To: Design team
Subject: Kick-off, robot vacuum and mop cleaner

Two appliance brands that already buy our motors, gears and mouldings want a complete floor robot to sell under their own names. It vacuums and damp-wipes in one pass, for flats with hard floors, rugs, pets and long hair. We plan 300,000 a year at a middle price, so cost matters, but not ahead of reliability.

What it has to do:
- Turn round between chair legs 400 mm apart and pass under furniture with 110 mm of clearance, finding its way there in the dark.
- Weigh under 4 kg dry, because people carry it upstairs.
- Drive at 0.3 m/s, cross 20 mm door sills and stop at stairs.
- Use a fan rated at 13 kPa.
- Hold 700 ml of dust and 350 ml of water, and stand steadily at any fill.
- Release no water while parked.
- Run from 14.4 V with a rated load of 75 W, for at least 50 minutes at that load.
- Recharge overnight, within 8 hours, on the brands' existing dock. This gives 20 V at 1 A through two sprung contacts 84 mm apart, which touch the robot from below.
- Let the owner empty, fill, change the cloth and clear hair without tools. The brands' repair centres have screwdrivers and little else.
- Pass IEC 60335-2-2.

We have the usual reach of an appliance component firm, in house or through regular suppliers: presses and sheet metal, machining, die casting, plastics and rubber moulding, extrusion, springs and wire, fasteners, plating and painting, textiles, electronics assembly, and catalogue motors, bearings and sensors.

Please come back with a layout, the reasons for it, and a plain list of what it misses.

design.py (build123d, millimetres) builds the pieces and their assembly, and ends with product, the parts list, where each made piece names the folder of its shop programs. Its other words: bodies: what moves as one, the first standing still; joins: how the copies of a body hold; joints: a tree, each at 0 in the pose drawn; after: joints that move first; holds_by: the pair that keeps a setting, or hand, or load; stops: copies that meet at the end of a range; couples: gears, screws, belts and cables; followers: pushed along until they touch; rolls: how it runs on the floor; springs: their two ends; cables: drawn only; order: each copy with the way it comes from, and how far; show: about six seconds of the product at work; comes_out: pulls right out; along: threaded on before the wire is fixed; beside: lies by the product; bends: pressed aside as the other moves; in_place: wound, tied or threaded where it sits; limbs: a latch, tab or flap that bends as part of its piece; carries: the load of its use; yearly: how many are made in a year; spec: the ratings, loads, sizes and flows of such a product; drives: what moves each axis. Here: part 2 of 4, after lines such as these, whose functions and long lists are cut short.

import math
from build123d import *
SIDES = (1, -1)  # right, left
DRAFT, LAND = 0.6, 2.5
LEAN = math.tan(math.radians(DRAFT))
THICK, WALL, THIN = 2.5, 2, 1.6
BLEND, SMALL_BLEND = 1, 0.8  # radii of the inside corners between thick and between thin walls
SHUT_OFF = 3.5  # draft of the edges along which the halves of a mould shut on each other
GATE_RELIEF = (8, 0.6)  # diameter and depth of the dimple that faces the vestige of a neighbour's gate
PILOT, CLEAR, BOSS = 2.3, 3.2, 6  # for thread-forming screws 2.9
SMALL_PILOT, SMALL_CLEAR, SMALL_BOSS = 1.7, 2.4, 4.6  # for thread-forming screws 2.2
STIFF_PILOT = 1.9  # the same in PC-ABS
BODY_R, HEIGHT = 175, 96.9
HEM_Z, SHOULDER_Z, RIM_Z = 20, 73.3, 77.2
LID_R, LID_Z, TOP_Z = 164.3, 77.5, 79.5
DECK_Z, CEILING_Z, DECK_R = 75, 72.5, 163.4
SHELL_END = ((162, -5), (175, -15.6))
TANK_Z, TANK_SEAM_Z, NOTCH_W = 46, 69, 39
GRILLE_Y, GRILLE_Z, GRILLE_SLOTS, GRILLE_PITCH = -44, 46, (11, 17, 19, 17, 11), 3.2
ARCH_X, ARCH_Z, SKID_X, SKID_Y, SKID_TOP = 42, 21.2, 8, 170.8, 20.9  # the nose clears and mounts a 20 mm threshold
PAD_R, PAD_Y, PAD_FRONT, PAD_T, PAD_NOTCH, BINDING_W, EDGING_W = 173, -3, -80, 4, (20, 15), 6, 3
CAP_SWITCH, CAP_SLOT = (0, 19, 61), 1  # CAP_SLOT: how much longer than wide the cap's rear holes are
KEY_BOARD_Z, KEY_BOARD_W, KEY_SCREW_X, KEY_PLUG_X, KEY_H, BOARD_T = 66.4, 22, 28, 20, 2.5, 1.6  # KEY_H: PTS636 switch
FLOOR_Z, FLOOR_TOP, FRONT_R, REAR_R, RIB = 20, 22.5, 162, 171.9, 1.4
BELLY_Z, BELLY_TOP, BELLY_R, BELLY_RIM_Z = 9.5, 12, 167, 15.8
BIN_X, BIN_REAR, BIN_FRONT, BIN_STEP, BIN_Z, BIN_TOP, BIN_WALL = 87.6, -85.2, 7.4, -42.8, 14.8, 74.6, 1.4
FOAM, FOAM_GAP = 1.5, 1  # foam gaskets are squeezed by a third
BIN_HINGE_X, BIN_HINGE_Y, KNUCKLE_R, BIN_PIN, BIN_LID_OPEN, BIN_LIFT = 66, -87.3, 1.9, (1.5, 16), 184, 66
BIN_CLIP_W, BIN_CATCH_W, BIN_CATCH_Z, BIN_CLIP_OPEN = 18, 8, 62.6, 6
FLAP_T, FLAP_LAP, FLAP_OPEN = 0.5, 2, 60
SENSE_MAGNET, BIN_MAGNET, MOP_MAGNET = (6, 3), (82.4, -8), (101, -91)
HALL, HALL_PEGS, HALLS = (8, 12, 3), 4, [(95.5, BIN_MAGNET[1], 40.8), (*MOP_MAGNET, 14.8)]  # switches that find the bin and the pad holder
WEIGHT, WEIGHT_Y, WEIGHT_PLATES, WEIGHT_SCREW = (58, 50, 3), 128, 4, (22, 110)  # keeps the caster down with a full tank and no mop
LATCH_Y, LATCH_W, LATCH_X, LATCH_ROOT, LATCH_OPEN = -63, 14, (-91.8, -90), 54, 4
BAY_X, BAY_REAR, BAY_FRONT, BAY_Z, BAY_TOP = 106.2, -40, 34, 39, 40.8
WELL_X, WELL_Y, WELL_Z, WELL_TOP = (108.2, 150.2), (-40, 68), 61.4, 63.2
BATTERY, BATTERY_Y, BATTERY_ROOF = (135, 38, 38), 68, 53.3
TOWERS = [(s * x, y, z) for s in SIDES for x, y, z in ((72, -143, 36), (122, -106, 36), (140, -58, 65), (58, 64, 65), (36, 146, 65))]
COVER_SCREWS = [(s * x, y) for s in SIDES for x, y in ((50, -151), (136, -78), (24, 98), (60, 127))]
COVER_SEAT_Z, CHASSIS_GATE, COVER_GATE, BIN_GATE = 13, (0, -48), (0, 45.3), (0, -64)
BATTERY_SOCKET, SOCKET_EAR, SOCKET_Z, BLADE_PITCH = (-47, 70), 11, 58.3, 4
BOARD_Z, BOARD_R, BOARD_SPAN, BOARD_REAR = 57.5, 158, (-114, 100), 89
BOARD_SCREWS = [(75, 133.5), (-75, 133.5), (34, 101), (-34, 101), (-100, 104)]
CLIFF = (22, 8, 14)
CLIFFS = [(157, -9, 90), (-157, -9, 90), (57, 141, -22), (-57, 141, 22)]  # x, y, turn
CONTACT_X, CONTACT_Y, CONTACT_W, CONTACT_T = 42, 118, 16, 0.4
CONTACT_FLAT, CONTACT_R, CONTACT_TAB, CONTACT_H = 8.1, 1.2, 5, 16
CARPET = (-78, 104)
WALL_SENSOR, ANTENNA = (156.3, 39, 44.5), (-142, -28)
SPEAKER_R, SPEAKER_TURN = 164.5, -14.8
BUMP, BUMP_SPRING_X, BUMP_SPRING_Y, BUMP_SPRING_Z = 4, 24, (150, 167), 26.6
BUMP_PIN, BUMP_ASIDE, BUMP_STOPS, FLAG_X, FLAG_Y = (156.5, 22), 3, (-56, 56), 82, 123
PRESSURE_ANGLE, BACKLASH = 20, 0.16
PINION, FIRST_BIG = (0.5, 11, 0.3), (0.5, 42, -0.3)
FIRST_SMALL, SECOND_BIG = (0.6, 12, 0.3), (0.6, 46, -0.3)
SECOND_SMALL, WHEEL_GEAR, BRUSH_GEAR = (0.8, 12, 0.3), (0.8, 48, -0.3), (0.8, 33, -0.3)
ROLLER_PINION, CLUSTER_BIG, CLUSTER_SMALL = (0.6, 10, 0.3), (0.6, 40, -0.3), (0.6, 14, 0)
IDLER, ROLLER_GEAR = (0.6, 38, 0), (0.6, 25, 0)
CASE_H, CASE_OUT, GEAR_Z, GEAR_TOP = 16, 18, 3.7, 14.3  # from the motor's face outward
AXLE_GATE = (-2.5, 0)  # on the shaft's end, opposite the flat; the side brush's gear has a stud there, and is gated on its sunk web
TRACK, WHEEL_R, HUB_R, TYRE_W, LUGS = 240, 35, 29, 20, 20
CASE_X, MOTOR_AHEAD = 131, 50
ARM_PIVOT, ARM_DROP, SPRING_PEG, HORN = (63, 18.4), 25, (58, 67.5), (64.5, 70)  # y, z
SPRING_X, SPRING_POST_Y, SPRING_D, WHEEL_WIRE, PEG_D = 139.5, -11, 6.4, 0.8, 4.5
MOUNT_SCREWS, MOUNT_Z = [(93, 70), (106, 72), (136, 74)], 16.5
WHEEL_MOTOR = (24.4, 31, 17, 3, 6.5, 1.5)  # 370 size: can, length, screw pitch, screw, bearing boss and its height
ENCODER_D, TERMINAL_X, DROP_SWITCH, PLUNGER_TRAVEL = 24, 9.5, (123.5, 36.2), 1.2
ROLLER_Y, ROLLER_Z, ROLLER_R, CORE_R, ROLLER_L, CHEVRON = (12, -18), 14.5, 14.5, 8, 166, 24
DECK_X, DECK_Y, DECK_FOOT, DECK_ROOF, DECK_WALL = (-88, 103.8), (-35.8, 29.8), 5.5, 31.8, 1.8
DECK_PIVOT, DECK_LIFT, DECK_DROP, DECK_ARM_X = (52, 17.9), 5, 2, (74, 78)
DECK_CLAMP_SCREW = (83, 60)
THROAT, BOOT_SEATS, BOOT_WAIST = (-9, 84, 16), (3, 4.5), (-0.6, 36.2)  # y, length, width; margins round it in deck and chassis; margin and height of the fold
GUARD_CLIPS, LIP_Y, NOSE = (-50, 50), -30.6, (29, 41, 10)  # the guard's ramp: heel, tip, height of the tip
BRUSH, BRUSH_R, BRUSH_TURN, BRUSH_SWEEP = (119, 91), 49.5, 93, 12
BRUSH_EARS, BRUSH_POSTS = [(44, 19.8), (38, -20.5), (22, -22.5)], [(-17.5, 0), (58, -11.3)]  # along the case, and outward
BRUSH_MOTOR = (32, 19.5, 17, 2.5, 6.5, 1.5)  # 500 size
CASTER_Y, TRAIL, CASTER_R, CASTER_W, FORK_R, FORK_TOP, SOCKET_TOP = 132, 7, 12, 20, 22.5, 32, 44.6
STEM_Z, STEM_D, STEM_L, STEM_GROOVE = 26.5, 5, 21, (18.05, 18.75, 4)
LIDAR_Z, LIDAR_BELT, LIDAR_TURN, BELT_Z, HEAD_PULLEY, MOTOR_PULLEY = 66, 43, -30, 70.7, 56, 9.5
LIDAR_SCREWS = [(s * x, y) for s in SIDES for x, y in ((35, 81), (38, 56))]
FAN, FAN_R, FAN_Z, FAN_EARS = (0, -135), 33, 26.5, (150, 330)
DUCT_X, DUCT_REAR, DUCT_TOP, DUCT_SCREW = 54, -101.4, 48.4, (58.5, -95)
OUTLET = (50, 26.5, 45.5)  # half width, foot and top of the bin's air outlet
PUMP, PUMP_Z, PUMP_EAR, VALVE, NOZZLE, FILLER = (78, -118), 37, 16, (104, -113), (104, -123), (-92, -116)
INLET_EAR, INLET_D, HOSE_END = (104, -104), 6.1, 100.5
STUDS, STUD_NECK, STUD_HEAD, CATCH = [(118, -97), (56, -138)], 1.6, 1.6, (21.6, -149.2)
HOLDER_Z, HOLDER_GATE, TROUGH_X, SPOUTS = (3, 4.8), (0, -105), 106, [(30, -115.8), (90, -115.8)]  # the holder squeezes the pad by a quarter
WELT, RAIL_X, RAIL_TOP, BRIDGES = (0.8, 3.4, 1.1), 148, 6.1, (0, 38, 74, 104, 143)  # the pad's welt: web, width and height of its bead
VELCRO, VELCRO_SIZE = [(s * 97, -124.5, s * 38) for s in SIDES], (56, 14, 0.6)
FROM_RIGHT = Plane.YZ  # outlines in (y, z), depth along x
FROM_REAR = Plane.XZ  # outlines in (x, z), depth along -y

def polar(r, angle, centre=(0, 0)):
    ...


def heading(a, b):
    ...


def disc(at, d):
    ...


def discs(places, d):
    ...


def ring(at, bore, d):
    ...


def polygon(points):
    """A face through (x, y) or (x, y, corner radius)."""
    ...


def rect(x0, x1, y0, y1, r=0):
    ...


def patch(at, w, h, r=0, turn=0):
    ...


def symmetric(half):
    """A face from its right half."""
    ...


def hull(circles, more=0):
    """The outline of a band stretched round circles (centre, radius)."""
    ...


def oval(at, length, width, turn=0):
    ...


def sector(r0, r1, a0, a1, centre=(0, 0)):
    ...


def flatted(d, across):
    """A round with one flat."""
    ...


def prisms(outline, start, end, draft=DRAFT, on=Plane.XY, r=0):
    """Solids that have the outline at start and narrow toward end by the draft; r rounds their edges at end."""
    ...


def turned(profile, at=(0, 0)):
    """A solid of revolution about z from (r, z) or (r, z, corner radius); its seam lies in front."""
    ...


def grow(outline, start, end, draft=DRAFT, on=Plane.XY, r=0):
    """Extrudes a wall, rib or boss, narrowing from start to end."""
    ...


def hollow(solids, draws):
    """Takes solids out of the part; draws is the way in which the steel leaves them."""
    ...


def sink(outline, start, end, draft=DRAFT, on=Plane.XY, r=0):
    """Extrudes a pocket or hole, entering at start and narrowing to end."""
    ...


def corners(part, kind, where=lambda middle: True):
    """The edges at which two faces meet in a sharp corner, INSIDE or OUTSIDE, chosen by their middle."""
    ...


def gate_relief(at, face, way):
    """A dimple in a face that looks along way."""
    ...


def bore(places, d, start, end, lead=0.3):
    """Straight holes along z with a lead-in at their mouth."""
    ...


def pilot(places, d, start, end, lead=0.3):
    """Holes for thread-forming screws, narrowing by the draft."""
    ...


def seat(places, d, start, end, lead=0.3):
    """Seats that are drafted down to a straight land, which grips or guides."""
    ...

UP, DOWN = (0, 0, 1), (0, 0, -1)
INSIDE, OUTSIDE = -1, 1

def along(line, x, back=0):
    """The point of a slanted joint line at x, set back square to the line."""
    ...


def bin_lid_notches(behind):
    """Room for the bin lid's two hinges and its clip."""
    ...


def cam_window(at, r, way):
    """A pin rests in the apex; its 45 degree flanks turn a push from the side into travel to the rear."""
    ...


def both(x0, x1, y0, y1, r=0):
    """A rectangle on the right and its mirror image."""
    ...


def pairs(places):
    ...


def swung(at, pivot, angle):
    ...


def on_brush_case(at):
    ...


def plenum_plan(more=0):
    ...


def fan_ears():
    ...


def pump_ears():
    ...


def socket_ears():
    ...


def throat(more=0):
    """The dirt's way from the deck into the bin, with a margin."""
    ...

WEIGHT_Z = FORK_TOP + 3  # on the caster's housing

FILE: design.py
def make_chassis():
    (well_in, well_out), (well_rear, well_front) = WELL_X, WELL_Y
    half_battery, battery_rear, battery_front = BATTERY[0] / 2 + 0.9, BATTERY_Y - BATTERY[1] / 2 - 0.4, BATTERY_Y + BATTERY[1] / 2 + 0.4
    caster, contacts = (0, CASTER_Y), pairs([(CONTACT_X, CONTACT_Y)])
    from_below = pairs(MOUNT_SCREWS) + [on_brush_case(e) for e in BRUSH_EARS]
    from_above = fan_ears() + pump_ears() + pairs([DUCT_SCREW]) + [INLET_EAR]
    tower_stop = swung(SPRING_PEG, ARM_PIVOT, ARM_DROP)[0] - 4.5
    seat_y = BUMP_SPRING_Y[0]
    sensor_x, sensor_y, sensor_z = WALL_SENSOR
    switch_z, mop_hall = CAP_SWITCH[2], HALLS[1]
    behind = symmetric([along(SHELL_END, 150, 3), along(SHELL_END, 190, 3), (190, -190)])
    with BuildPart() as chassis:
        grow(disc((0, 0), 2 * FRONT_R) + (disc((0, 0), 2 * REAR_R) & behind), FLOOR_Z, FLOOR_TOP, 0)
        # Housings that rise from the floor (wheels and their motors, brush deck, battery, caster, bin), towers, front ribs, the lidar's posts, wall sensor
        grow(both(well_in - THICK, well_out + THICK, well_rear - THICK, well_front + THICK), FLOOR_Z, WELL_TOP)
        grow(both(well_in - THICK, CASE_X + 2.2, -32.2, 32.2), FLOOR_Z, CEILING_Z - 0.2)
        grow([rect(87.7, well_in, 28.2, 65.8), rect(-87.7, -well_in, 46.4, 65.8)], FLOOR_Z, 51.3)
        grow(rect(-well_in, well_in, BAY_REAR - THICK, BAY_FRONT + 1.8), FLOOR_Z, BAY_TOP)
        grow(rect(-half_battery - THICK, half_battery + THICK, battery_rear - THICK, battery_front + THICK, 3), FLOOR_Z, BATTERY_ROOF)
        grow(disc(caster, 2 * FORK_R + 6.6), FLOOR_Z, FORK_TOP + 3)
        grow(rect(-BIN_X - 3.15, BIN_X + 3.15, BIN_REAR - 3.15, BIN_FRONT + 3.15, 3), FLOOR_Z, CEILING_Z)
        add([p for x, y, z in TOWERS for p in prisms(disc((x, y), 11), FLOOR_Z, z)])
        grow([rect(-128.5, 47, 94.3, 94.3 + RIB), *[patch((x, (y0 + y1) / 2), RIB, y1 - y0) for x, y0, y1 in ((34, 88, 143), (-34, 88, 143), (-60, 88, 127), (-100, 65, 124.8))]], FLOOR_TOP, 36)
        grow(discs(LIDAR_SCREWS, BOSS + 0.3), BATTERY_ROOF, LIDAR_Z)
        fillet(corners(chassis.part, INSIDE), BLEND)
        grow(rect(well_out + 0.5, sensor_x + 3.2, sensor_y - 7.5, sensor_y + 7.5), FLOOR_Z, sensor_z)
        # Rim walls behind the bumper, and rear ribs
        outer, inner = FRONT_R - 0.2, FRONT_R - 0.2 - THICK
        rim = Rot(0, 0, 180) * turned([(inner - 2, FLOOR_TOP - 1), (outer, FLOOR_TOP - 1), (outer, FLOOR_TOP), (outer - 0.3, 48), (inner + 0.3, 48), (inner, FLOOR_TOP - 0.05, BLEND), (inner - 2, FLOOR_TOP - 0.05)])
        add([rim & p for p in prisms([sector(inner - 5, outer + 5, *a) for a in ((3, 10), (49, 78), (85, 95), (102, 177))], FLOOR_Z, 50)])
        grow([patch((s * x, y), w, h) for s in SIDES for x, y, w, h in ((120, -74, 60, RIB), (122, -72, RIB, 60))] + [patch((-x, -112), RIB, 50) for x in (72, 86)], FLOOR_TOP, 31)
        # Pans that hang from the floor: the deep part of the bin well, the air duct, and a seat for the pad holder's switch
        grow([symmetric([(BIN_X + 1.9, BIN_REAR - 2.4, 2), (BIN_X + 1.9, BAY_REAR - 0.3)]), patch(mop_hall, HALL[0] + 4.4, HALL[1] + 4.4, 2)], FLOOR_Z, BIN_Z - 1.8)
        fillet(corners(chassis.part, INSIDE, lambda at: at.Z < FLOOR_Z + 0.1 and at.Y < BAY_REAR - 1), BLEND)
        grow(plenum_plan(1.8), FLOOR_Z, BIN_Z - 1.8)
        fillet(corners(chassis.part, INSIDE, lambda at: abs(at.Z - FLOOR_Z) < 0.1 and at.Y < BIN_REAR - 4), BLEND)
        sink(both(well_in, well_out, well_rear, well_front, 1.6), FLOOR_Z, WELL_Z, r=BLEND)
        sink(both(well_in, CASE_X + 0.4, -30.4, 30.4, 1.6), FLOOR_Z, 2 * WHEEL_R + 1, r=BLEND)
        sink(both(89.5, well_in + 4, 30, 64, 1.6), FLOOR_Z, 49.5, r=BLEND)
        sink(rect(-BAY_X, BAY_X, BAY_REAR, BAY_FRONT, 1.6), FLOOR_Z, BAY_Z, r=BLEND)
        sink(rect(-half_battery, half_battery, battery_rear, battery_front, 1.2), FLOOR_Z, BATTERY_ROOF - 1.8, r=SMALL_BLEND)
        sink(disc(caster, 2 * FORK_R + 2), FLOOR_Z, FORK_TOP + 1, r=BLEND)
        sink(rect(well_out + THICK, sensor_x + 1.4, sensor_y - 5.7, sensor_y + 5.7), FLOOR_Z, sensor_z - 1.8)
        # Opening for the rollers' motor and gears: through the bay's roof, its front wall, the floor ahead of it, and the left motor's housing
        sink(polygon([(-BAY_X + 0.3, -35), (-90.4, -35), (-90.4, 11.5), (-44, 11.5), (-44, 33), (-BAY_X + 0.3, 33)]), FLOOR_Z, BAY_TOP + BLEND)
        sink(rect(-90, -42.8, 30, 39), FLOOR_Z, BAY_TOP, SHUT_OFF)
        sink(rect(-BAY_X + 0.3, -44, 32, 45), FLOOR_Z, FLOOR_TOP + BLEND, SHUT_OFF)
        sink(rect(-111, -85, 28.4, 48.4), FLOOR_Z, 49.5, SHUT_OFF)
        for front, floor in ((BIN_FRONT + 0.6, BAY_TOP), (BIN_STEP + 1, BIN_Z)):
            sink(rect(-BIN_X - 0.6, BIN_X + 0.6, BIN_REAR - 1, front, 2), CEILING_Z, floor, r=BLEND)
        sink(rect(-DUCT_X - 0.8, DUCT_X + 0.8, BIN_REAR - 5, WELL_BACK), FLOOR_TOP + BLEND, FLOOR_TOP, 0)  # a square corner for the duct's gaskets
        gate_relief(BIN_GATE, BIN_Z, UP)
        sink(plenum_plan(), FLOOR_TOP, BIN_Z, r=BLEND)
        sink(plenum_plan(3.4) & rect(-70, 70, -190, BIN_REAR - 3.2), FLOOR_TOP, FLOOR_TOP - FOAM_GAP, 0)  # seat of the duct's gasket
        sink(bin_lid_notches(4.5), CEILING_Z, BIN_CATCH_Z - 6)
        sink(patch((-BIN_X - 2, LATCH_Y), 6, LATCH_W + 2), CEILING_Z, LATCH_ROOT - 5)  # for the bin's latch
        sink(throat(BOOT_SEATS[1]), BAY_TOP, BAY_Z, 0)
        # Pedestal of the turret's switch, pegs for the Hall switches and the water inlet, bosses for the counterweight
        grow(patch(CAP_SWITCH, 16.6, 9.6, 1), BAY_TOP, switch_z)
        sink(patch(CAP_SWITCH, 12.8, 5.8), BAY_Z, switch_z - 4.8)
        sink(patch(CAP_SWITCH, 12.74, 5.74), switch_z, switch_z - 3, 0)
        sink(patch(mop_hall, HALL[0] + 0.8, HALL[1] + 0.8, 0.5), FLOOR_TOP, mop_hall[2])
        for x, y, z in HALLS:
            grow(discs([(x, y + s * HALL_PEGS) for s in SIDES], 1.9), z, z + 2.5, 0)
        grow(disc(VALVE, 3.1), FLOOR_TOP, FLOOR_TOP + 2.5, 3)
        grow(discs(pairs([WEIGHT_SCREW]), BOSS + 0.3), FLOOR_TOP, WEIGHT_Z)
        pilot(pairs([WEIGHT_SCREW]), PILOT, WEIGHT_Z, FLOOR_TOP)
        hollow([p for x, y, z in TOWERS for p in prisms(disc((x, y), 7.4), FLOOR_Z, z - WALL)], DOWN)
        hollow([p for x, y, z in TOWERS for p in prisms(disc((x, y), CLEAR), z, z - WALL, 0)], UP)
        # Suspension: slots for tower and spring, the spring's post, a wall that keeps its hook on the tower, pegs for the drop switch
        slots = [polygon([(s * x, y) for x, y in ((CASE_X - 0.5, tower_stop), (SPRING_X - 4, tower_stop), (SPRING_X - 4, SPRING_POST_Y + 5), (SPRING_X + 4.5, SPRING_POST_Y + 5),
                                                  (SPRING_X + 4.5, 67.2), (CASE_X - 10.5, 67.2), (CASE_X - 10.5, 61.8), (CASE_X - 0.5, 61.8))]) for s in SIDES]
        sink(slots, WELL_Z - BLEND, WELL_TOP, 0)
        grow(discs(pairs([(SPRING_X, SPRING_POST_Y)]), PEG_D), WELL_TOP, CEILING_Z - 0.3)
        grow(both(SPRING_X + 4.5, SPRING_X + 6.1, 34, 64), WELL_TOP, CEILING_Z - 0.3)
        grow(discs(pairs([(DROP_SWITCH[0] + s * 3.25, DROP_SWITCH[1] - 0.8) for s in SIDES]), 1.9), WELL_TOP, WELL_TOP + 3, 0)
        grow(discs([(sensor_x, sensor_y + s * 4) for s in SIDES], 1.9), sensor_z, sensor_z + 3, 0)
        grow(disc(WALL_SENSOR, SMALL_BOSS + 0.2), sensor_z, sensor_z - 7)
        pilot([WALL_SENSOR[:2]], STIFF_PILOT, sensor_z, sensor_z - 7)
        # Rear skirt, seats of the bumper's springs, the speaker's plate
        grow(sector(BELLY_R - 1.8, BELLY_R, 189, 351), FLOOR_Z, BELLY_RIM_Z + 0.1)
        grow(both(BUMP_SPRING_X - 5, BUMP_SPRING_X + 5, seat_y - 2.2, seat_y), FLOOR_TOP, 31)
        sink(both(BUMP_SPRING_X - 3.4, BUMP_SPRING_X + 3.4, seat_y - 0.45, seat_y + 3.9), FLOOR_Z, BUMP_SPRING_Z, SHUT_OFF)
        grow([disc((s * BUMP_SPRING_X, BUMP_SPRING_Z), 5.4) for s in SIDES], -seat_y + 1, -seat_y - 3, 3, FROM_REAR)
        grow(patch(polar(SPEAKER_R - 1.2, SPEAKER_TURN), 2.4, 20, turn=SPEAKER_TURN), FLOOR_TOP, GRILLE_Z + 9)
        # Bosses, posts and sleeves
        grow(discs(COVER_SCREWS, BOSS + 0.2), FLOOR_Z, COVER_SEAT_Z + WALL)
        grow(discs(COVER_SCREWS, BOSS), FLOOR_TOP, 25)
        grow(discs(from_below, BOSS) + discs(pairs([DECK_CLAMP_SCREW]), SMALL_BOSS), FLOOR_TOP, 31)
        grow(discs(from_above, BOSS), FLOOR_Z, BIN_Z - 1.8)
        grow([Pos(*at) * Rot(0, 0, 90) * disc((0, 0), 7) for at in BOARD_SCREWS], FLOOR_TOP, BOARD_Z)  # their seams lie in front
        grow(disc(caster, 9.4), FORK_TOP + 3, SOCKET_TOP)
        grow(disc(caster, 9.4), FORK_TOP + 1, FORK_TOP + 0.05, 0)
        grow([ring(c, 9, 12.4) for c in contacts] + [ring(CARPET, 16, 19.4)], FLOOR_Z, BELLY_TOP + CONTACT_T + 0.05)
        grow(disc(NOZZLE, 4.4), FLOOR_Z, BELLY_TOP)  # drip nozzle; its drops fall clear through the bottom cover
        grow(disc(CHASSIS_GATE, 5.4), BIN_Z - 1.8, BELLY_TOP, 3)  # the sprue's stub
        grow(disc(NOZZLE, 3.6), FLOOR_TOP, 28)
        pilot(COVER_SCREWS, PILOT, COVER_SEAT_Z + WALL, 23.5)
        pilot(from_below, PILOT, FLOOR_Z, 29.7)
        pilot(pairs([DECK_CLAMP_SCREW]), STIFF_PILOT, FLOOR_Z, 29.7)
        pilot(from_above, PILOT, FLOOR_TOP, BIN_Z - 1.8)
        pilot(LIDAR_SCREWS, PILOT, LIDAR_Z, BATTERY_ROOF)
        sink(discs(BOARD_SCREWS, 3.8), FLOOR_Z, BOARD_Z - 10)
        pilot(BOARD_SCREWS, PILOT, BOARD_Z, BOARD_Z - 10)
        bore([caster], STEM_D + 0.2, FORK_TOP + 0.05, SOCKET_TOP, 0.6)
        sink(disc(caster, STEM_D + 0.5), SOCKET_TOP, SOCKET_TOP - 0.3, 35)  # closes the stem's grip ring as the caster is pulled out
        sink(discs(pairs([(SPRING_X, SPRING_POST_Y)]), 1.9), CEILING_Z, WELL_TOP + 3)
        sink(disc(NOZZLE, 1.6), BELLY_TOP, FLOOR_Z, 0)
        sink(disc(COVER_GATE, 5.6), FLOOR_Z, SKID_TOP + GATE_RELIEF[1], 10)  # clears the stub of the cover's sprue
        sink(disc(NOZZLE, 1.6), 28, FLOOR_Z, 0)
        # Openings in the floor and cable holes in the roofs
        brush_drive = hull([(on_brush_case(at), r) for at, r in brush_case_circles()] + [(on_brush_case((brush_train()[-1][0], 0)), BRUSH_MOTOR[0] / 2), (on_brush_case(BRUSH_POSTS[0]), 3.7)], 0.6)
        openings = [brush_drive + disc(on_brush_case(BRUSH_POSTS[1]), 8.6), disc(CARPET, 10),
                    *[patch((x, y), CLIFF[0] + 0.4, CLIFF[1] + 0.4, turn=turn) for x, y, turn in CLIFFS], *both(158, 165, -6, CLIFFS[0][1] + CLIFF[0] / 2 + 0.2)]
        sink(openings, FLOOR_TOP + BLEND, FLOOR_Z, 0)
        sink([patch((x, y + s * (CONTACT_FLAT + CONTACT_R + 0.78)), 6.3, 1.9) for x, y in contacts for s in SIDES], FLOOR_Z, FLOOR_TOP, 8)  # the contacts' tabs pinch the land between
        sink([cam_window(at, 2.05, -1) for at in pairs([BUMP_PIN])], FLOOR_Z, FLOOR_TOP + BLEND, 0)
        sink(both(BUMP_PIN[0] + 3.8, BUMP_PIN[0] + 9, BUMP_PIN[1] - 6.2, BUMP_PIN[1] - 0.4), FLOOR_Z, FLOOR_TOP + BLEND, SHUT_OFF)
        sink(both(DECK_ARM_X[0] - 0.6, DECK_ARM_X[1] + 0.5, BAY_FRONT - 1, DECK_PIVOT[0] + 5), FLOOR_Z, 24)
        sink(patch(BATTERY_SOCKET, 8.4, 14.4, 1), BATTERY_ROOF, BATTERY_ROOF - 1.8, 0)
        grow(discs(socket_ears(), SMALL_BOSS + 0.2), BATTERY_ROOF, SOCKET_Z)
        pilot(socket_ears(), STIFF_PILOT, SOCKET_Z, BATTERY_ROOF - 1.8)
        sink(discs(pairs([(94.5, 56)]), 8), 49.5 - BLEND, 51.3, 0)
        half, foot, top = OUTLET
        sink([rect(-half + k * 20.4, -half + k * 20.4 + 18.4, foot, top) for k in range(5)], 95, -BIN_REAR - 0.5, DRAFT, FROM_REAR)
    return chassis.part


def make_bottom_cover():
    studs = pairs(STUDS)
    with BuildPart() as cover:
        add(turned([(0, BELLY_Z), (BELLY_R - 3.4, BELLY_Z, 2), (BELLY_R - 0.05, 13.4, 2), (BELLY_R, BELLY_RIM_Z), (0, BELLY_RIM_Z)]))
        hollow([turned([(0, BELLY_TOP), (BELLY_R - 4.2, BELLY_TOP), (BELLY_R - 1.85, 14.3), (BELLY_R - 1.8, BELLY_RIM_Z), (0, BELLY_RIM_Z)])], UP)
        lengthwise = ((42, -144, -105), (68, -146, -92), (90, -134, -92), (98, -80, -46), (112, -90, -46), (126, -90, -46))
        crosswise = ((42, 118, -112), (98, 146, -64), (0, 66, COVER_GATE[1]), (0, 52, 91))
        ribs = [rect(s * x - RIB / 2, s * x + RIB / 2, y0, y1) for s in SIDES for x, y0, y1 in lengthwise] + [r for x0, x1, y in crosswise for r in both(x0, x1, y - RIB / 2, y + RIB / 2)]
        grow(ribs, BELLY_TOP, FLOOR_Z - 0.3)
        grow([patch((s * x, ARM_PIVOT[0]), RIB, 6) for s in SIDES for x in (CASE_X - 21.5, CASE_X + 12.5)], BELLY_TOP, FLOOR_Z - 0.3)  # keep the wheel arms' pins in
        grow(discs(COVER_SCREWS, 10), BELLY_TOP, COVER_SEAT_Z + WALL, 5)
        grow(discs(studs, 7), BELLY_TOP, 17.5)
        grow([patch(c, 4, 4) for c in pairs([CATCH])], BELLY_Z, BELLY_Z - 2.2, 0)
        grow(disc(COVER_GATE, 4.4), BELLY_TOP, SKID_TOP)  # the sprue's stub
        gate_relief(CHASSIS_GATE, BELLY_TOP, UP)
        sink(discs(COVER_SCREWS, 6.4), BELLY_Z, COVER_SEAT_Z, 2)
        sink(discs(COVER_SCREWS, CLEAR), COVER_SEAT_Z, COVER_SEAT_Z + WALL, 0)
        bore(studs, 3.16, BELLY_Z, 17.5)
        deck = rect(-BAY_X + 0.2, BAY_X - 0.2, BAY_REAR - 0.3, NOSE[1] + 1, 2) - both(72, 86, -45, DECK_Y[0] - 1.7)
        wheels = [polygon([(s * x, y, 2) for x, y in ((WELL_X[0] + 0.6, -39), (WELL_X[1] + 0.2, -39), (WELL_X[1] + 0.2, 50), (CASE_X - 6, 50), (CASE_X - 6, 38), (WELL_X[0] + 0.6, 38))]) for s in SIDES]
        sink([deck, *wheels, disc((0, CASTER_Y), 2 * FORK_R + 2), disc(BRUSH, 20.6), disc(CARPET, 13), disc(NOZZLE, 7),
              *[patch((x, y), CLIFF[0] - 2.7, CLIFF[1] - 1.7, 2, turn) for x, y, turn in CLIFFS]], BELLY_Z, BELLY_TOP, 0)
        sink([patch(c, CONTACT_W + 2, CONTACT_W + 2, 3.5) for c in pairs([(CONTACT_X, CONTACT_Y)])], BELLY_Z, BELLY_TOP, 42)  # the dock's springs ride in and out
        skid = polygon([(FRONT_R, BELLY_Z + 0.2), (FRONT_R + 1, BELLY_Z + 0.2), (SKID_Y, SKID_TOP - 0.4), (SKID_Y, SKID_TOP), (FRONT_R + 0.2, SKID_TOP)])
        for s in SIDES:
            grow(skid, s * (SKID_X - 1.2), s * (SKID_X + 1.2), 0, FROM_RIGHT)
    return cover.part


def make_charging_contact():
    flat, radius = CONTACT_FLAT, CONTACT_R
    with BuildPart() as contact:
        grow(patch((0, 0), CONTACT_W, 2 * flat, 1), 0, CONTACT_T, 0)
        for s in SIDES:
            knee = sector(radius, radius + CONTACT_T, -90, s * 90 - 90, (s * flat, radius + CONTACT_T))
            grow(knee + rect(s * (flat + radius), s * (flat + radius + CONTACT_T), radius + CONTACT_T, CONTACT_H), -CONTACT_TAB / 2, CONTACT_TAB / 2, 0, FROM_RIGHT)
    return contact.part


# ---------------------------------------------------------------- boards
def make_main_board():
    left, right = BOARD_SPAN
    notches = [oval(polar(math.hypot(x, y) + 6, heading((0, 0), (x, y))), 24.4, 12.4, heading((0, 0), (x, y))) for x, y, z in TOWERS if y > BOARD_REAR]
    with BuildPart() as board:
        grow((disc((0, 0), 2 * BOARD_R) & rect(left, right, BOARD_REAR, 190, 2)) - notches, 0, BOARD_T, 0)
        sink(discs(BOARD_SCREWS, CLEAR), BOARD_T, 0, 0)
    return board.part


def make_key_board():
    with BuildPart() as board:
        grow(patch((0, 0), 2 * KEY_SCREW_X + 8, KEY_BOARD_W, 2), 0, BOARD_T, 0)
        sink(discs(pairs([(KEY_SCREW_X, 0)]), SMALL_CLEAR), BOARD_T, 0, 0)
    return board.part


def make_encoder_board():
    with BuildPart() as board:
        grow(ring((0, 0), 3, ENCODER_D), 0, BOARD_T, 0)
        sink(discs(pairs([(TERMINAL_X, 0)]), 1.3), BOARD_T, 0, 0)
    return board.part


# ---------------------------------------------------------------- air and dust
def bin_plan(inset=0):
    return rect(inset - BIN_X, BIN_X - inset, BIN_REAR + inset, BIN_FRONT - inset, max(4 - inset, 0.9))


FILTER, FILTER_Y = (62.2, 10, 48.8), BIN_REAR + BIN_WALL + (BIN_TOP - BIN_Z - BIN_WALL) * LEAN  # half width, depth, height; the foot of the wall behind it
BIN_LID_Z, BIN_RAISED = BIN_TOP + FOAM_GAP, BAY_TOP + 1.2
BIN_HINGE, FLAP_ROOT = (BIN_HINGE_Y, BIN_TOP), THROAT[0] + THROAT[2] / 2 + 1


def make_bin():
    raised, floor = BIN_RAISED, BIN_Z + BIN_WALL
    half, foot, top = OUTLET
    guide = FILTER_Y + FOAM_GAP + FILTER[1] + 0.05
    step = lambda more: prisms(rect(-BIN_X - 5, BIN_X + 5, BIN_STEP - 0.3 - more, BIN_FRONT + 5), BIN_Z - 1, raised + more, r=SMALL_BLEND + more)  # over the brush deck
    with BuildPart() as tub:
        grow(bin_plan(), BIN_TOP, BIN_Z)
        hollow(step(0), DOWN)
        fillet(tub.faces().sort_by(Axis.Z)[0].edges(), SMALL_BLEND + BIN_WALL)
        hollow([prisms(bin_plan(BIN_WALL), BIN_TOP, floor)[0].cut(*step(BIN_WALL))], UP)
        fillet(corners(tub.part, INSIDE), SMALL_BLEND)
        sink(throat(), raised, raised + BIN_WALL)
        grow(disc(BIN_MAGNET, SENSE_MAGNET[0] + 2.8), raised + BIN_WALL, raised + SENSE_MAGNET[1] + BIN_WALL, 1)
        sink(disc(BIN_MAGNET, SENSE_MAGNET[0] + 0.15), raised, raised + SENSE_MAGNET[1])
        guides = [polygon([(s * x, y) for x, y in ((62.3, BIN_REAR + 1), (64.1, BIN_REAR + 1), (64.1, guide + 1.8), (58, guide + 1.8), (58, guide), (62.3, guide))]) for s in SIDES]
        grow(guides, floor, 42)
        fillet(corners(tub.part, INSIDE, lambda at: at.Z < raised - 1), SMALL_BLEND)
        grow(both(BIN_X - 3.3, BIN_X - 0.5, -21, -19), raised + BIN_WALL, BIN_TOP - 1)  # centre the lid
        grow([rect(s * 30 - 1, s * 30 + 1, BIN_FRONT - 1.2, BIN_FRONT + 0.5) for s in SIDES], BIN_TOP, raised + 4)  # press the bin on its outlet gasket
        # The lid's catch in front, and two pairs of ears for its hinge behind
        grow(rect(-BIN_CATCH_W / 2 - 1, BIN_CATCH_W / 2 + 1, BIN_FRONT - 1, BIN_FRONT + 0.9), BIN_TOP, BIN_CATCH_Z + 0.05)
        ear = disc(BIN_HINGE, 2 * KNUCKLE_R) + polygon([(BIN_HINGE_Y - KNUCKLE_R, BIN_TOP), (BIN_REAR + 0.8, BIN_TOP), (BIN_REAR + 0.8, BIN_TOP - 8), (BIN_HINGE_Y - KNUCKLE_R + 0.1, BIN_TOP - 3)])
        for s in SIDES:
            for t in SIDES:
                grow(ear, s * BIN_HINGE_X + t * BIN_PIN[1] / 2, s * BIN_HINGE_X + t * (BIN_PIN[1] / 2 - 3), 0, FROM_RIGHT)
            sink(disc(BIN_HINGE, BIN_PIN[0] + 0.01), s * (BIN_HINGE_X + BIN_PIN[1] / 2), s * (BIN_HINGE_X - BIN_PIN[1] / 2), 0, FROM_RIGHT)
        # Latch: a sprung tab with a barb under the shell's deck
        (outer, inner), ledge = LATCH_X, CEILING_Z - 0.1
        latch = [(-BIN_X + 0.5, LATCH_ROOT - 2.8), (-BIN_X + 0.5, LATCH_ROOT - 1), (inner, LATCH_ROOT - 1, 0.8), (inner - 0.25, LID_Z - 0.5), (outer + 0.05, LID_Z - 0.5),
                 (outer, ledge), (outer - 1, ledge), (outer - 1, ledge - 0.6), (outer, ledge - 3.4), (outer + 0.2, LATCH_ROOT - 2.8, 1.5)]
        grow(polygon(latch), -LATCH_Y - LATCH_W / 2, -LATCH_Y + LATCH_W / 2, 0, FROM_REAR)
        sink(rect(-half, half, foot, top, 2), 95, -BIN_REAR - 3, 0, FROM_REAR)
    return tub.part


def make_bin_lid():
    pockets, top = [(0, BIN_REAR + 11.8), (0, BIN_FRONT - 11.8)], BIN_LID_Z + THIN
    filter_top = BIN_Z + BIN_WALL + FILTER[2] + 0.2
    face = FILTER_Y + FOAM_GAP + FILTER[1] - FILTER[2] * LEAN + 0.1
    with BuildPart() as lid:
        grow(bin_plan() + patch((0, BIN_FRONT), BIN_CLIP_W, 4.7), BIN_LID_Z, top, 1)
        grow(bin_plan(3.1) - bin_plan(4.6), BIN_LID_Z, BIN_TOP - 5, 1)
        grow([patch(p, 43, 17, 4) for p in pockets], BIN_LID_Z, filter_top, 1, r=SMALL_BLEND + 1.5)  # finger pockets; the rear one holds the filter down
        fillet(corners(lid.part, INSIDE, lambda at: at.Z > BIN_LID_Z - 0.1 and bin_plan(4).is_inside((at.X, at.Y, 0))), BIN_WALL / 2)
        sink([patch(p, 40, 14, 2.5) for p in pockets], top, filter_top + 1.5, 1, r=SMALL_BLEND)
        # Two knuckles, whose heels stop on the bin's wall
        heel = BIN_HINGE_Y - KNUCKLE_R
        knuckle = disc(BIN_HINGE, 2 * KNUCKLE_R) + polygon([(heel, BIN_TOP), (BIN_HINGE_Y + KNUCKLE_R, BIN_TOP), (BIN_HINGE_Y + KNUCKLE_R, BIN_LID_Z), (BIN_REAR + 1, BIN_LID_Z), (BIN_REAR + 1, top), (heel, top)])
        half = BIN_PIN[1] / 2 - 3.2
        for s in SIDES:
            grow(knuckle, s * BIN_HINGE_X - half, s * BIN_HINGE_X + half, 0, FROM_RIGHT)
            sink(disc(BIN_HINGE, BIN_PIN[0] + 0.15), s * (BIN_HINGE_X + half), s * (BIN_HINGE_X - half), 0, FROM_RIGHT)
        # One clip, pulled open by its finger lip; its barb lies under the window that forms it
        section = lambda *points: polygon([(BIN_FRONT + d, z) for d, z in points])
        arm = section((0.9, BIN_LID_Z), (1.1, BIN_CATCH_Z - 2.2), (2.9, BIN_CATCH_Z - 4.6), (4.2, BIN_CATCH_Z - 4.6), (4.2, BIN_CATCH_Z - 3.6), (2.55, BIN_CATCH_Z - 1.6), (2.35, BIN_LID_Z))
        add(prisms(arm, -BIN_CLIP_W, BIN_CLIP_W, 0, FROM_RIGHT)[0] & prisms(patch((0, BIN_FRONT), BIN_CLIP_W, 12), BIN_LID_Z, BIN_CATCH_Z - 5, SHUT_OFF)[0])
        grow(section((1.5, BIN_CATCH_Z), (0.05, BIN_CATCH_Z), (0.05, BIN_CATCH_Z - 0.5), (1.1, BIN_CATCH_Z - 2.2), (1.5, BIN_CATCH_Z - 2.2)), -BIN_CATCH_W / 2, BIN_CATCH_W / 2, 0, FROM_RIGHT)
        blade = prisms(rect(-BIN_CATCH_W / 2 - 0.95, BIN_CATCH_W / 2 + 0.95, BIN_FRONT - 0.9, BIN_FRONT + 4), top, BIN_CATCH_Z, SHUT_OFF)[0]
        hollow([blade & prisms(patch((0, BIN_FRONT), BIN_CLIP_W, 2.5), top, BIN_CATCH_Z)[0]], UP)
        finger = polygon([(face - 0.15, BIN_LID_Z), (face, filter_top - 3), (face + 1.2, filter_top - 5.5), (face + 2.4, filter_top - 5.5), (face + 4, BIN_LID_Z)])
        for s in SIDES:
            add(prisms(finger, s * 58, s * 63, 0, FROM_RIGHT)[0] & prisms(patch((s * 60.5, face), 1.8, 12), BIN_LID_Z, filter_top - 5.5)[0])  # presses the filter on its gasket
    return lid.part


def make_inlet_flap():
    """It is stuck down along its front edge; the air lifts the rest, and it lies shut again when the fan stops."""
    y, length, width = THROAT
    floor = BIN_RAISED + BIN_WALL
    with BuildPart() as flap:
        grow(rect(-length / 2 - FLAP_LAP, length / 2 + FLAP_LAP, y - width / 2 - FLAP_LAP, BIN_FRONT - BIN_WALL - SMALL_BLEND - 0.4, 3), floor, floor + FLAP_T, 0)
    return flap.part


def make_inlet_boot():
    """A bellows of one fold, buttoned into the deck's roof and pressed into the chassis; the bin's weight bends its flared lip."""
    (low, high), (waist, fold), under = BOOT_SEATS, BOOT_WAIST, DECK_ROOF - DECK_WALL
    sleeve = lambda *levels: Solid.make_loft([(Plane.XY.offset(z) * throat(more)).outer_wire() for more, z in levels], ruled=True)
    with BuildPart() as boot:
        grow(throat(low + 0.4), under, under - 0.7, 0)
        grow(throat(low), under, DECK_ROOF, 0)
        grow(throat(low + 1), DECK_ROOF, DECK_ROOF + 0.8, 0)
        add(sleeve((low + 0.6, DECK_ROOF + 0.8), (waist, fold), (high + 0.1, BAY_TOP - 1.2), (high + 0.1, BAY_TOP), (high + 3.1, BAY_TOP + 1), (high + 3.1, BAY_TOP + 1.7)))
        hollow([sleeve((low - 0.9, under - 0.7), (low - 0.9, DECK_ROOF + 1.1), (waist - 1.2, fold))], DOWN)
        hollow([sleeve((waist - 1.2, fold), (high - 0.9, BAY_TOP - 1), (high - 0.8, BAY_TOP + 0.45), (high + 2.8, BAY_TOP + 1.7))], UP)
    return boot.part


WELL_BACK = BIN_REAR - 3.15 + THICK * LEAN  # the bin well's rear face, at the floor


def make_fan_duct():
    wall_y, plate = WELL_BACK - FOAM_GAP, FLOOR_TOP + WALL
    with BuildPart() as duct:
        ears = [hull([(e, 4), (FAN, 12)]) for e in fan_ears()] + [rect(-DUCT_SCREW[0] - 4, DUCT_SCREW[0] + 4, DUCT_SCREW[1] - 4, DUCT_SCREW[1] + 4, 3), disc(FAN, 44)]
        grow(plenum_plan(3) + ears, FLOOR_TOP, plate, 0)
        grow(rect(-DUCT_X, DUCT_X, DUCT_REAR, wall_y + 5, 3), FLOOR_TOP, DUCT_TOP, r=SMALL_BLEND + 1.8)
        fillet(corners(duct.part, INSIDE, lambda at: abs(at.Z - plate) < 0.1), SMALL_BLEND)
        grow(discs(fan_ears(), 7), plate, FAN_Z, 0)
        sink(rect(-DUCT_X + 1.8, DUCT_X - 1.8, DUCT_REAR + 1.8, wall_y + 5, 1.2), FLOOR_TOP, DUCT_TOP - 1.8, r=SMALL_BLEND)
        hollow(prisms(rect(-70, 70, wall_y, wall_y + 8), FLOOR_TOP, DUCT_TOP + 1), (0, 1, 0))
        sink([disc(FAN, 28), *discs(fan_ears() + pairs([DUCT_SCREW]), CLEAR)], FAN_Z, FLOOR_TOP)
    return duct.part


def sheet(outline, thickness):
    with BuildPart() as cut:
        grow(outline, 0, thickness, 0)
    return cut.part


def make_outlet_gasket():
    half, foot, top = OUTLET
    return sheet(patch((0, 0), 2 * half + 11, top - foot + 11, 4) - patch((0, 0), 2 * half + 1, top - foot + 1, 2), FOAM)


def make_bin_gasket():
    return sheet(bin_plan() - bin_plan(3.05), FOAM)


def make_filter_gasket():
    half, depth, high = FILTER
    return sheet(rect(SMALL_BLEND - half, half - SMALL_BLEND, SMALL_BLEND, high) - rect(3.9 - half, half - 3.9, 3.9, high - 3.1, 1), FOAM)


def make_wall_gasket():
    """Between the duct's mouth and the bin well."""
    high = DUCT_TOP - FLOOR_TOP + 0.8
    return sheet(rect(-DUCT_X - 0.5, DUCT_X + 0.5, 0, high) - rect(2.7 - DUCT_X, DUCT_X - 2.7, -5, high - 3.2, 1), FOAM)


def make_floor_gasket():
    """Between the duct's plate and the chassis."""
    return sheet((plenum_plan(3.2) - plenum_plan(0.1)) & rect(-70, 70, -190, WELL_BACK - 1.9), FOAM)


def make_fan_gasket():
    return sheet(ring((0, 0), 28, 43), 3)


def make_silencer():
    return sheet(patch((0, 0), 28, 20, 2), 10)


def make_battery_pad():
    return sheet(patch((0, 0), 30, 16, 2), 2)


# ---------------------------------------------------------------- mop
def make_water_inlet():
    """A standpipe beside the pump, whose nipple reaches through the shell and opens the tank's valve."""
    (x, y), r = VALVE, INLET_D / 2
    with BuildPart() as inlet:
        grow(hull([(VALVE, 4.2), (INLET_EAR, 3.5)]), FLOOR_TOP, FLOOR_TOP + WALL, 1)
        add(turned([(0, FLOOR_TOP), (r + 0.25, FLOOR_TOP), (r, TANK_Z - 0.8), (2.06, TANK_Z - 0.1), (2, TANK_Z + 5.5), (1.6, TANK_Z + 6), (0, TANK_Z + 6)], VALVE))
        add(facing((x, y, PUMP_Z), (-1, 0, 0)) * turned([(0, 0), (1.85, 0), (1.78, 8.8), (1.45, 10), (0, 10)]))  # spigot
        sink(disc(VALVE, 3.2), FLOOR_TOP, PUMP_Z - 2.6)
        sink(disc(VALVE, 2), TANK_Z + 6, PUMP_Z - 1)
        sink(disc((y, PUMP_Z), 1.6), x - 10, x, DRAFT, FROM_RIGHT)
        sink(disc(INLET_EAR, CLEAR), FLOOR_TOP + WALL, FLOOR_TOP, 0)
    return inlet.part


WELT_Y = PAD_FRONT - WELT[0] / 2

def make_pad_holder():
    foot, plate = HOLDER_Z
    slot, room, rim_r = WELT[0] / 2 + 0.2, WELT[1] / 2 + 0.3, BODY_R - 1.6
    front, bridges = WELT_Y - room - 0.4, {s * x for s in SIDES for x in BRIDGES}
    studs, (peg_x, peg_y), neck = pairs(STUDS), CATCH, BELLY_Z - STUD_NECK + 0.1
    with BuildPart() as holder:
        grow(disc((0, 0), 2 * rim_r) & rect(-190, 190, -190, front), foot, HEM_Z - 0.5, 1)
        sink(disc((0, 0), 2 * rim_r - 4.2), HEM_Z, plate, r=SMALL_BLEND)
        # A groove for the pad's welt: a slit between the plate and a ramped rail, which bridges tie together
        rail = [(slot, foot), (room, foot), (room + 3, plate), (room + 3, RAIL_TOP), (room + 1.4, RAIL_TOP), (room, plate), (slot, plate)]
        grow(polygon([(WELT_Y + d, z) for d, z in rail]), -RAIL_X, RAIL_X, 0, FROM_RIGHT)
        grow(rect(-RAIL_X, RAIL_X, front - 1, WELT_Y - slot), foot, plate, 0)
        grow([patch((x, WELT_Y), 6, 2 * room + 3.2) for x in bridges], plate, RAIL_TOP + 1.5, 0)
        sink([patch((x, WELT_Y), 6.8, 2 * room + 0.4) for x in bridges], foot, RAIL_TOP + 0.1, SHUT_OFF)
        sink([oval((x, y), VELCRO_SIZE[0] + 0.6, VELCRO_SIZE[1] + 0.6, turn) for x, y, turn in VELCRO], foot, foot + VELCRO_SIZE[2], 3)
        grow(disc(MOP_MAGNET, SENSE_MAGNET[0] + 2.8), plate, plate + SENSE_MAGNET[1], 1)
        sink(disc(MOP_MAGNET, SENSE_MAGNET[0] + 0.15), plate + SENSE_MAGNET[1], plate)
        # Forks that slide over the four studs; a trough leads the water to the middle, a second to four holes over the pad
        grow([rect(x - 7, x + 7, y - 7.5, y + 5) for x, y in studs], plate, BELLY_Z - 0.2)
        sink([rect(x - 5.3, x + 5.3, y - 5.5, y + 6.3) for x, y in studs], foot, neck, SHUT_OFF)
        sink([hull([((x, y), 2.6), ((x, y + 9), 3.2)]) for x, y in studs], BELLY_Z, neck, 0)
        feed, spread = NOZZLE[1], SPOUTS[0][1]
        troughs = rect(-3, TROUGH_X + 1.1, feed - 2.9, feed + 2.9, 1.6) + patch((0, spread), 2 * TROUGH_X + 2.2, 5.8, 1.6) + rect(-3, 3, feed, spread)
        grow(rect(-4.4, TROUGH_X + 2.5, feed - 4.3, spread + 3, 3) + patch((0, spread), 2 * TROUGH_X + 5, 8.6, 3), plate, RAIL_TOP, 1)
        sink(troughs, RAIL_TOP, plate, 1)
        sink(discs(pairs(SPOUTS), 1.5), plate, foot, 0)
        # Two release clips, squeezed together at the back, where their slots widen to let them swing
        face = peg_x - 2.2
        sink([polygon([(s * x, y) for x, y in ((face - 4.5, -134), (face + 4, -134), (face + 4, -166), (face + 12, -166), (face + 12, -180), (face - 9, -180))]) for s in SIDES], HEM_Z, foot)
        clip = [(face, -131), (face, peg_y + 8), (face + 0.8, peg_y + 3.2), (face + 0.8, peg_y + 2.1), (face, peg_y + 2.1), (face, -176), (face - 1.7, -176), (face - 1.7, -131)]
        grow([polygon([(s * x, y) for x, y in clip]) for s in SIDES], foot, BELLY_Z - 0.4)
        grow(both(face - 1.6, face - 0.1, -175.9, -169), BELLY_Z - 0.4, 17)
    return holder.part


def make_mop_stud():
    neck, head = -STUD_NECK, -STUD_NECK - STUD_HEAD
    with BuildPart() as stud:
        add(turned([(0, head), (4.5, head, 0.4), (4.5, neck, 0.3), (2.5, neck), (2.5, 0), (1.6, 0), (1.6, 6.6), (1.3, 7), (0, 7)]))
    return stud.part


def pad_plan():
    width, depth = PAD_NOTCH
    tip = PAD_Y - PAD_R
    notch = symmetric([(width / 2 - 3, tip + depth, 5), (width / 2, tip + 3, 5), (width / 2 + 9, tip - 0.5), (width / 2 + 9, tip - 5)])
    return disc((0, PAD_Y), 2 * PAD_R) - notch


def pad_field():
    """The pile inside the overlocked edge."""
    return Face(pad_plan().faces()[0].outer_wire().offset_2d(-EDGING_W))


def make_mop_pad():
    return sheet(pad_field() & rect(-190, 190, -190, PAD_FRONT - BINDING_W), PAD_T)


def make_pad_edging():
    return sheet((pad_plan() - pad_field()) & rect(-190, 190, -190, PAD_FRONT - BINDING_W), PAD_T)


def make_pad_binding():
    """The hem of the straight edge, with a welt that slides into the holder's groove."""
    web, width, high = WELT
    bead = HOLDER_Z[1] + 0.05 + high / 2
    with BuildPart() as binding:
        grow(pad_plan() & rect(-190, 190, PAD_FRONT - BINDING_W, PAD_FRONT), 0, PAD_T, 0)
        grow(rect(PAD_FRONT - web, PAD_FRONT, PAD_T, bead) + oval((WELT_Y, bead), width, high), -RAIL_X, RAIL_X, 0, FROM_RIGHT)
    return binding.part


def make_pad_fastener():
    length, width, thickness = VELCRO_SIZE
    return sheet(oval((0, 0), length, width), thickness)


# ---------------------------------------------------------------- gears and their cases
def tip_r(gear):
    module, count, shift = gear
    return module * (count / 2 + 0.95 + shift)


def root_r(gear):
    module, count, shift = gear
    return module * (count / 2 - 1.25 + shift)


def centres(a, b):
    return a[0] * (a[1] + b[1]) / 2


def teeth(gear):
    """An involute outline with a tooth on +x."""
    module, count, shift = gear
    pressure = math.radians(PRESSURE_ANGLE)
    base, root, tip = module * count / 2 * math.cos(pressure), root_r(gear), tip_r(gear)
    involute = lambda a: math.tan(a) - a
    half = lambda r: math.degrees((math.pi / 2 + 2 * shift * math.tan(pressure) - BACKLASH / 2) / count + involute(pressure) - involute(math.acos(min(1, base / r))))
    low = base if base > root + 0.1 else root
    edges = []
    for k in range(count):
        middle = 360 * k / count
        for s in SIDES:
            edges.append(Edge.make_three_point_arc(*[polar(r, middle + s * half(r)) for r in (low, (low + tip) / 2, tip)]))
            if low > root:
                edges.append(Edge.make_line(polar(root, middle + s * half(low)), polar(low, middle + s * half(low))))
        edges.append(Edge.make_line(polar(tip, middle - half(tip)), polar(tip, middle + half(tip))))
        edges.append(Edge.make_line(polar(root, middle + half(low)), polar(root, middle + 360 / count - half(low))))
    face = Face(Wire(edges))
    return face if face.normal_at().Z > 0 else -face


def meshed(turn, at, gear, next_at, next_gear):
    """The turn of the next gear at which a gap faces this gear's tooth."""
    line = heading(at, next_at)
    return line + 180 + 180 / next_gear[1] - (turn - line) * gear[1] / next_gear[1]


def turns(places, stages):
    """The turn of each shaft of a train, from 0 at its first."""
    angles = [0]
    for at, next_at, (gear, next_gear) in zip(places, places[1:], stages):
        angles.append(meshed(angles[-1], at, gear, next_at, next_gear) % (360 / next_gear[1]))
    return angles


def between(a, to_a, b, to_b, side):
    """The point at given distances from a and b."""
    span = math.dist(a, b)
    return polar(to_a, heading(a, b) + side * math.degrees(math.acos((to_a**2 + span**2 - to_b**2) / (2 * to_a * span))), a)


WHEEL_STAGES = [(WHEEL_GEAR, SECOND_SMALL), (SECOND_BIG, FIRST_SMALL), (FIRST_BIG, PINION)]
BRUSH_STAGES = [(BRUSH_GEAR, SECOND_SMALL), *WHEEL_STAGES[1:]]
ROLLER_STAGES = [(ROLLER_GEAR, IDLER), (IDLER, IDLER), (IDLER, CLUSTER_SMALL), (CLUSTER_BIG, ROLLER_PINION)]


def wheel_train(side=1):
    """Axle, second gear, first gear and motor, seen from outside the right wheel."""
    second, motor = polar(centres(*WHEEL_STAGES[0]), 20), (MOTOR_AHEAD, 0)
    first = between(second, centres(*WHEEL_STAGES[1]), motor, centres(*WHEEL_STAGES[2]), -1)
    return [(side * x, y) for x, y in ((0, 0), second, first, motor)]


def brush_train():
    """Brush, second gear, first gear and motor, in a row."""
    return [(sum(centres(*stage) for stage in BRUSH_STAGES[:k]), 0) for k in range(4)]


def roller_train():
    """Rear roller, rear idler, front idler, cluster gear, motor and front roller, seen from the left."""
    front, rear = [(-y, ROLLER_Z) for y in ROLLER_Y]
    middle, half = (front[0] + rear[0]) / 2, centres(IDLER, IDLER) / 2
    high = ROLLER_Z + math.sqrt(centres(ROLLER_GEAR, IDLER) ** 2 - (rear[0] - middle - half) ** 2)
    cluster = polar(centres(IDLER, CLUSTER_SMALL), 118, (middle - half, high))
    return [rear, (middle + half, high), (middle - half, high), cluster, polar(centres(CLUSTER_BIG, ROLLER_PINION), 152, cluster), front]


def pinion(gear, shaft, width):
    with BuildPart() as part:
        grow(teeth(gear), 0, width, 0)
        sink(flatted(shaft - 0.04, shaft - 0.5), width, 0, 0)
    return part.part


def cluster(big, small, height, foot=0):
    """A wheel and its pinion in one, running on a 2 mm pin."""
    with BuildPart() as part:
        grow(teeth(big), 0.5, 4, 0)
        grow(teeth(small), 4, height, 0)
        sink(disc((0, 0), 2 * root_r(big) - 3), 0.5, 2.2, 3)
        grow(disc((0, 0), 5.2), 2.2, foot, 1)
        bore([(0, 0)], 2.15, foot, height, 0.2)
    return part.part


def make_pinion():
    return pinion(PINION, 2, 5.2)


def make_first_gear():
    return cluster(FIRST_BIG, FIRST_SMALL, GEAR_TOP - GEAR_Z)


def make_second_gear():
    return cluster(SECOND_BIG, SECOND_SMALL, GEAR_TOP - GEAR_Z)


def case_plan(circles, more=0, dent=None):
    return hull(circles, more) - disc(dent[0], 2 * (dent[1] - more)) if dent else hull(circles, more)


def gear_room(circles, height, floor, posts, pins, pin_z, motor, size, turn=90, r=SMALL_BLEND, dent=None):
    """Features of a gear case: the room, posts for its cover, bosses for pins and the motor's holes."""
    sink(case_plan(circles, -THIN, dent), height, floor, r=r)
    grow(discs(posts, SMALL_BOSS + 0.4), 0, height - 1.8)
    sink(discs(posts, 7.9), height, height - 1.8, 1)
    pilot(posts, SMALL_PILOT, height - 1.8, 0)
    grow(discs(pins, 5), floor, pin_z, 2)
    bore(pins, 1.97, pin_z, 1, 0.2)
    sink([disc(motor, size[4] + 0.2), *discs([polar(s * size[2] / 2, turn, motor) for s in SIDES], size[3] + 0.2)], floor, 0, 0)


def gear_lid(circles, height, outer, posts, pins, pin_z, motor, pinion_z, slotted=(), dent=None):
    """Features of a gear case's cover: plate, lapped lip, sunk screw seats, bosses for the pins, and a stud that keeps the pinion on its shaft."""
    grow(case_plan(circles, -0.15, dent), height, outer, 1)
    grow(case_plan(circles, -THIN - 0.1, dent) - case_plan(circles, -THIN - 1.2, dent), height, height - 0.7, 0)
    grow(discs(posts, 7.4), height, outer, 1)
    grow(discs(posts, 7.4), height, height - 1.8, 1)
    grow(discs([*pins, *slotted], 4.2), height, pin_z, 10)  # their tips leave the gears' gates free
    grow(disc(motor, 2.8), height, pinion_z + 0.5, 1)
    sink(discs(posts, 4.7), outer, height, 1)
    sink(discs(posts, SMALL_CLEAR), height, height - 1.8, 0)
    bore(pins, 2.04, pin_z, outer - 0.95, 0.2)
    for at in slotted:  # these pins sit in slots that point at the first, so that their distance may scatter
        sink(oval(at, 2.44, 2.04, heading(at, pins[0])), pin_z, outer - 0.95, 0)
        sink(oval(at, 2.84, 2.44, heading(at, pins[0])), pin_z, pin_z + 0.2, 45)


# ---------------------------------------------------------------- wheel modules, with z outward from the motor's face
WHEEL_POSTS = [(-16, 17.5), (41, 19.5), (25, -16)]


def wheel_case_circles():
    axle, second, first, motor = wheel_train()
    return [(axle, tip_r(WHEEL_GEAR) + 2.8), (second, tip_r(SECOND_BIG) + 2.8), (motor, 14)]


def make_right_gear_case():
    axle, second, first, motor = wheel_train()
    pivot, peg, horn = [(y, z - WHEEL_R) for y, z in (ARM_PIVOT, SPRING_PEG, HORN)]
    with BuildPart() as case:
        grow(hull(wheel_case_circles()), 0, CASE_H)
        grow(hull([((motor[0], 4), 9), (peg, 4.5), (horn, 2.2)]), 0, 3.4)  # tower for the spring
        grow(disc(horn, 4), 0, -9.5)  # presses the drop switch in the last degree of the drop
        grow(hull([(motor, 11), (pivot, 4)]), 0, 4.6)  # arm to the pivot
        grow(rect(second[0] - 1.5, second[0] + 1.5, 23, WELL_Z - WHEEL_R), 0, 6)  # upper stop
        grow(disc(pivot, 8.4), 0, 6)
        grow(disc(pivot, 8.4), 0, -14)
        grow(disc(peg, PEG_D), 3.4, 12.5)
        grow(disc(axle, 20), 0, -4.5)
        fillet(corners(case.part, INSIDE, lambda at: at.length < 11), SMALL_BLEND)
        gear_room(wheel_case_circles(), CASE_H, WALL, WHEEL_POSTS, [second, first], GEAR_Z - 0.1, motor, WHEEL_MOTOR)
        seat([axle], 15.94, WALL, -3)
        sink(disc(axle, 13.5), -3, -4.5, 2)
        for end in (-14, 6):
            seat([pivot], 3.12, end, -4)
        sink(disc(peg, 1.9), 0, 6)
    return case.part


def make_right_gear_cover():
    axle, second, first, motor = wheel_train()
    with BuildPart() as cover:
        gear_lid(wheel_case_circles(), CASE_H, CASE_OUT, WHEEL_POSTS, [second, first], GEAR_TOP + 0.1, motor, 8.2)
        grow(disc(axle, 14.4), CASE_H, 10.5)
        seat([axle], 10.94, 10.5, 15.5)
        sink(disc(axle, 8.5), 15.5, 16.4, 2)
    return cover.part


def make_right_wheel_mount():
    y, z = ARM_PIVOT
    lugs = [(CASE_X - 20.5, CASE_X - 14.15), (CASE_X + 6.15, CASE_X + 11.5)]
    first, second, third = MOUNT_SCREWS
    with BuildPart() as mount:
        plan = hull([(first, 3.6), (second, 3.6)]) + rect(second[0], lugs[1][1], y + 5.2, y + 10) + disc(third, 7.2) + [rect(a, b, y, y + 6) for a, b in lugs]
        grow(plan, MOUNT_Z, FLOOR_Z, 0)
        for a, b in lugs:
            grow(disc(ARM_PIVOT, 8.2), a, b, 0, FROM_RIGHT)
        sink(discs(MOUNT_SCREWS, CLEAR), FLOOR_Z, MOUNT_Z, 0)
        sink(disc(ARM_PIVOT, 2.97), lugs[0][0] - 1, lugs[0][1], 0, FROM_RIGHT)
        sink(disc(ARM_PIVOT, 2.97), lugs[1][1] + 1, lugs[1][0], 0, FROM_RIGHT)
    return mount.part


def other_hand(piece):
    with BuildPart() as part:
        add(mirror(piece, Plane.YZ, mode=Mode.PRIVATE))
    return part.part


def make_left_gear_case():
    return other_hand(make_right_gear_case())


def make_left_gear_cover():
    return other_hand(make_right_gear_cover())


def make_left_wheel_mount():
    return other_hand(make_right_wheel_mount())


def output_wheel(gear):
    """Features of a gearbox's last wheel: toothed rim and web."""
    grow(teeth(gear), 4, 9.8, 0)
    sink(disc((0, 0), 2 * root_r(gear) - 4), 4, 5.8, 3)
    sink(disc((0, 0), 2 * root_r(gear) - 4), 9.8, 8, 3)


def make_axle_gear():
    with BuildPart() as gear:
        output_wheel(WHEEL_GEAR)
        add(turned([(0, -15), (3.5, -15), (3.88, -14.5), (4.02, 2 - LAND), (4.02, 2), (4.8, 2), (4.85, 6), (3.4, 8), (3.35, 10.5), (2.52, 10.5),
                    (2.52, 10.5 + LAND), (2.49, 15.2), (2.2, 15.5), (0, 15.5)]))
        sink(rect(2.7, 6, -6, 6), -15, -5.2)  # flat that drives the wheel
        pilot([(0, 0)], PILOT, -15, 0)
        sink(disc((0, 0), 2.6), 15.5, 0)
    return gear.part


TYRE_Z = (TRACK / 2 - TYRE_W / 2 - CASE_X, TRACK / 2 + TYRE_W / 2 - CASE_X)


def hub_drum():
    inner, outer = TYRE_Z
    return turned([(0, inner), (8, inner), (HUB_R, inner + 1.5), (HUB_R - 0.2, outer - 0.5), (0, outer - 0.5)])


def make_wheel_hub():
    inner, outer = TYRE_Z
    with BuildPart() as hub:
        add(hub_drum())
        hollow([turned([(0, inner + WALL), (8, inner + WALL), (HUB_R - 2.2, inner + 3.4), (HUB_R - WALL, outer), (0, outer)])], UP)
        grow(disc((0, 0), 12), inner + 1, -5.5)
        grow([patch(polar(16.5, a), 22, 1.4, turn=a) for a in range(30, 360, 60)], inner + 1.8, -10)
        fillet(corners(hub.part, INSIDE), BLEND)
        sink(flatted(8.06, 6.88), -5.5, -15)
        sink(disc((0, 0), 6.2), inner, -17, 2)
        sink(disc((0, 0), CLEAR), -17, -15, 0)
        sink(disc(AXLE_GATE, 2.6), -15, -15 - GATE_RELIEF[1], 0)  # clears the vestige of the axle's gate
    return hub.part


def make_tyre():
    inner, outer = TYRE_Z
    middle, pitch = (inner + outer) / 2, 360 / LUGS
    with BuildPart() as tyre:
        for end, phase in ((inner + 1.5, 0), (outer - 0.5, pitch / 2)):
            grow(disc((0, 0), 2 * WHEEL_R - 6), middle, end, 1)
            grow([sector(WHEEL_R - 4, WHEEL_R, k * pitch + phase - 5.4, k * pitch + phase + 5.4) for k in range(LUGS)], middle, end, 1)
        add(hub_drum(), mode=Mode.SUBTRACT)
    return tyre.part


def coil(outer, wire, length):
    return sheet(ring((0, 0), outer - 2 * wire, outer), length)


WHEEL_SPRING_L = SPRING_PEG[0] - SPRING_POST_Y + PEG_D  # inside the hooks, which bear on the far sides of post and peg


def make_wheel_spring():
    return coil(SPRING_D, WHEEL_WIRE, WHEEL_SPRING_L)
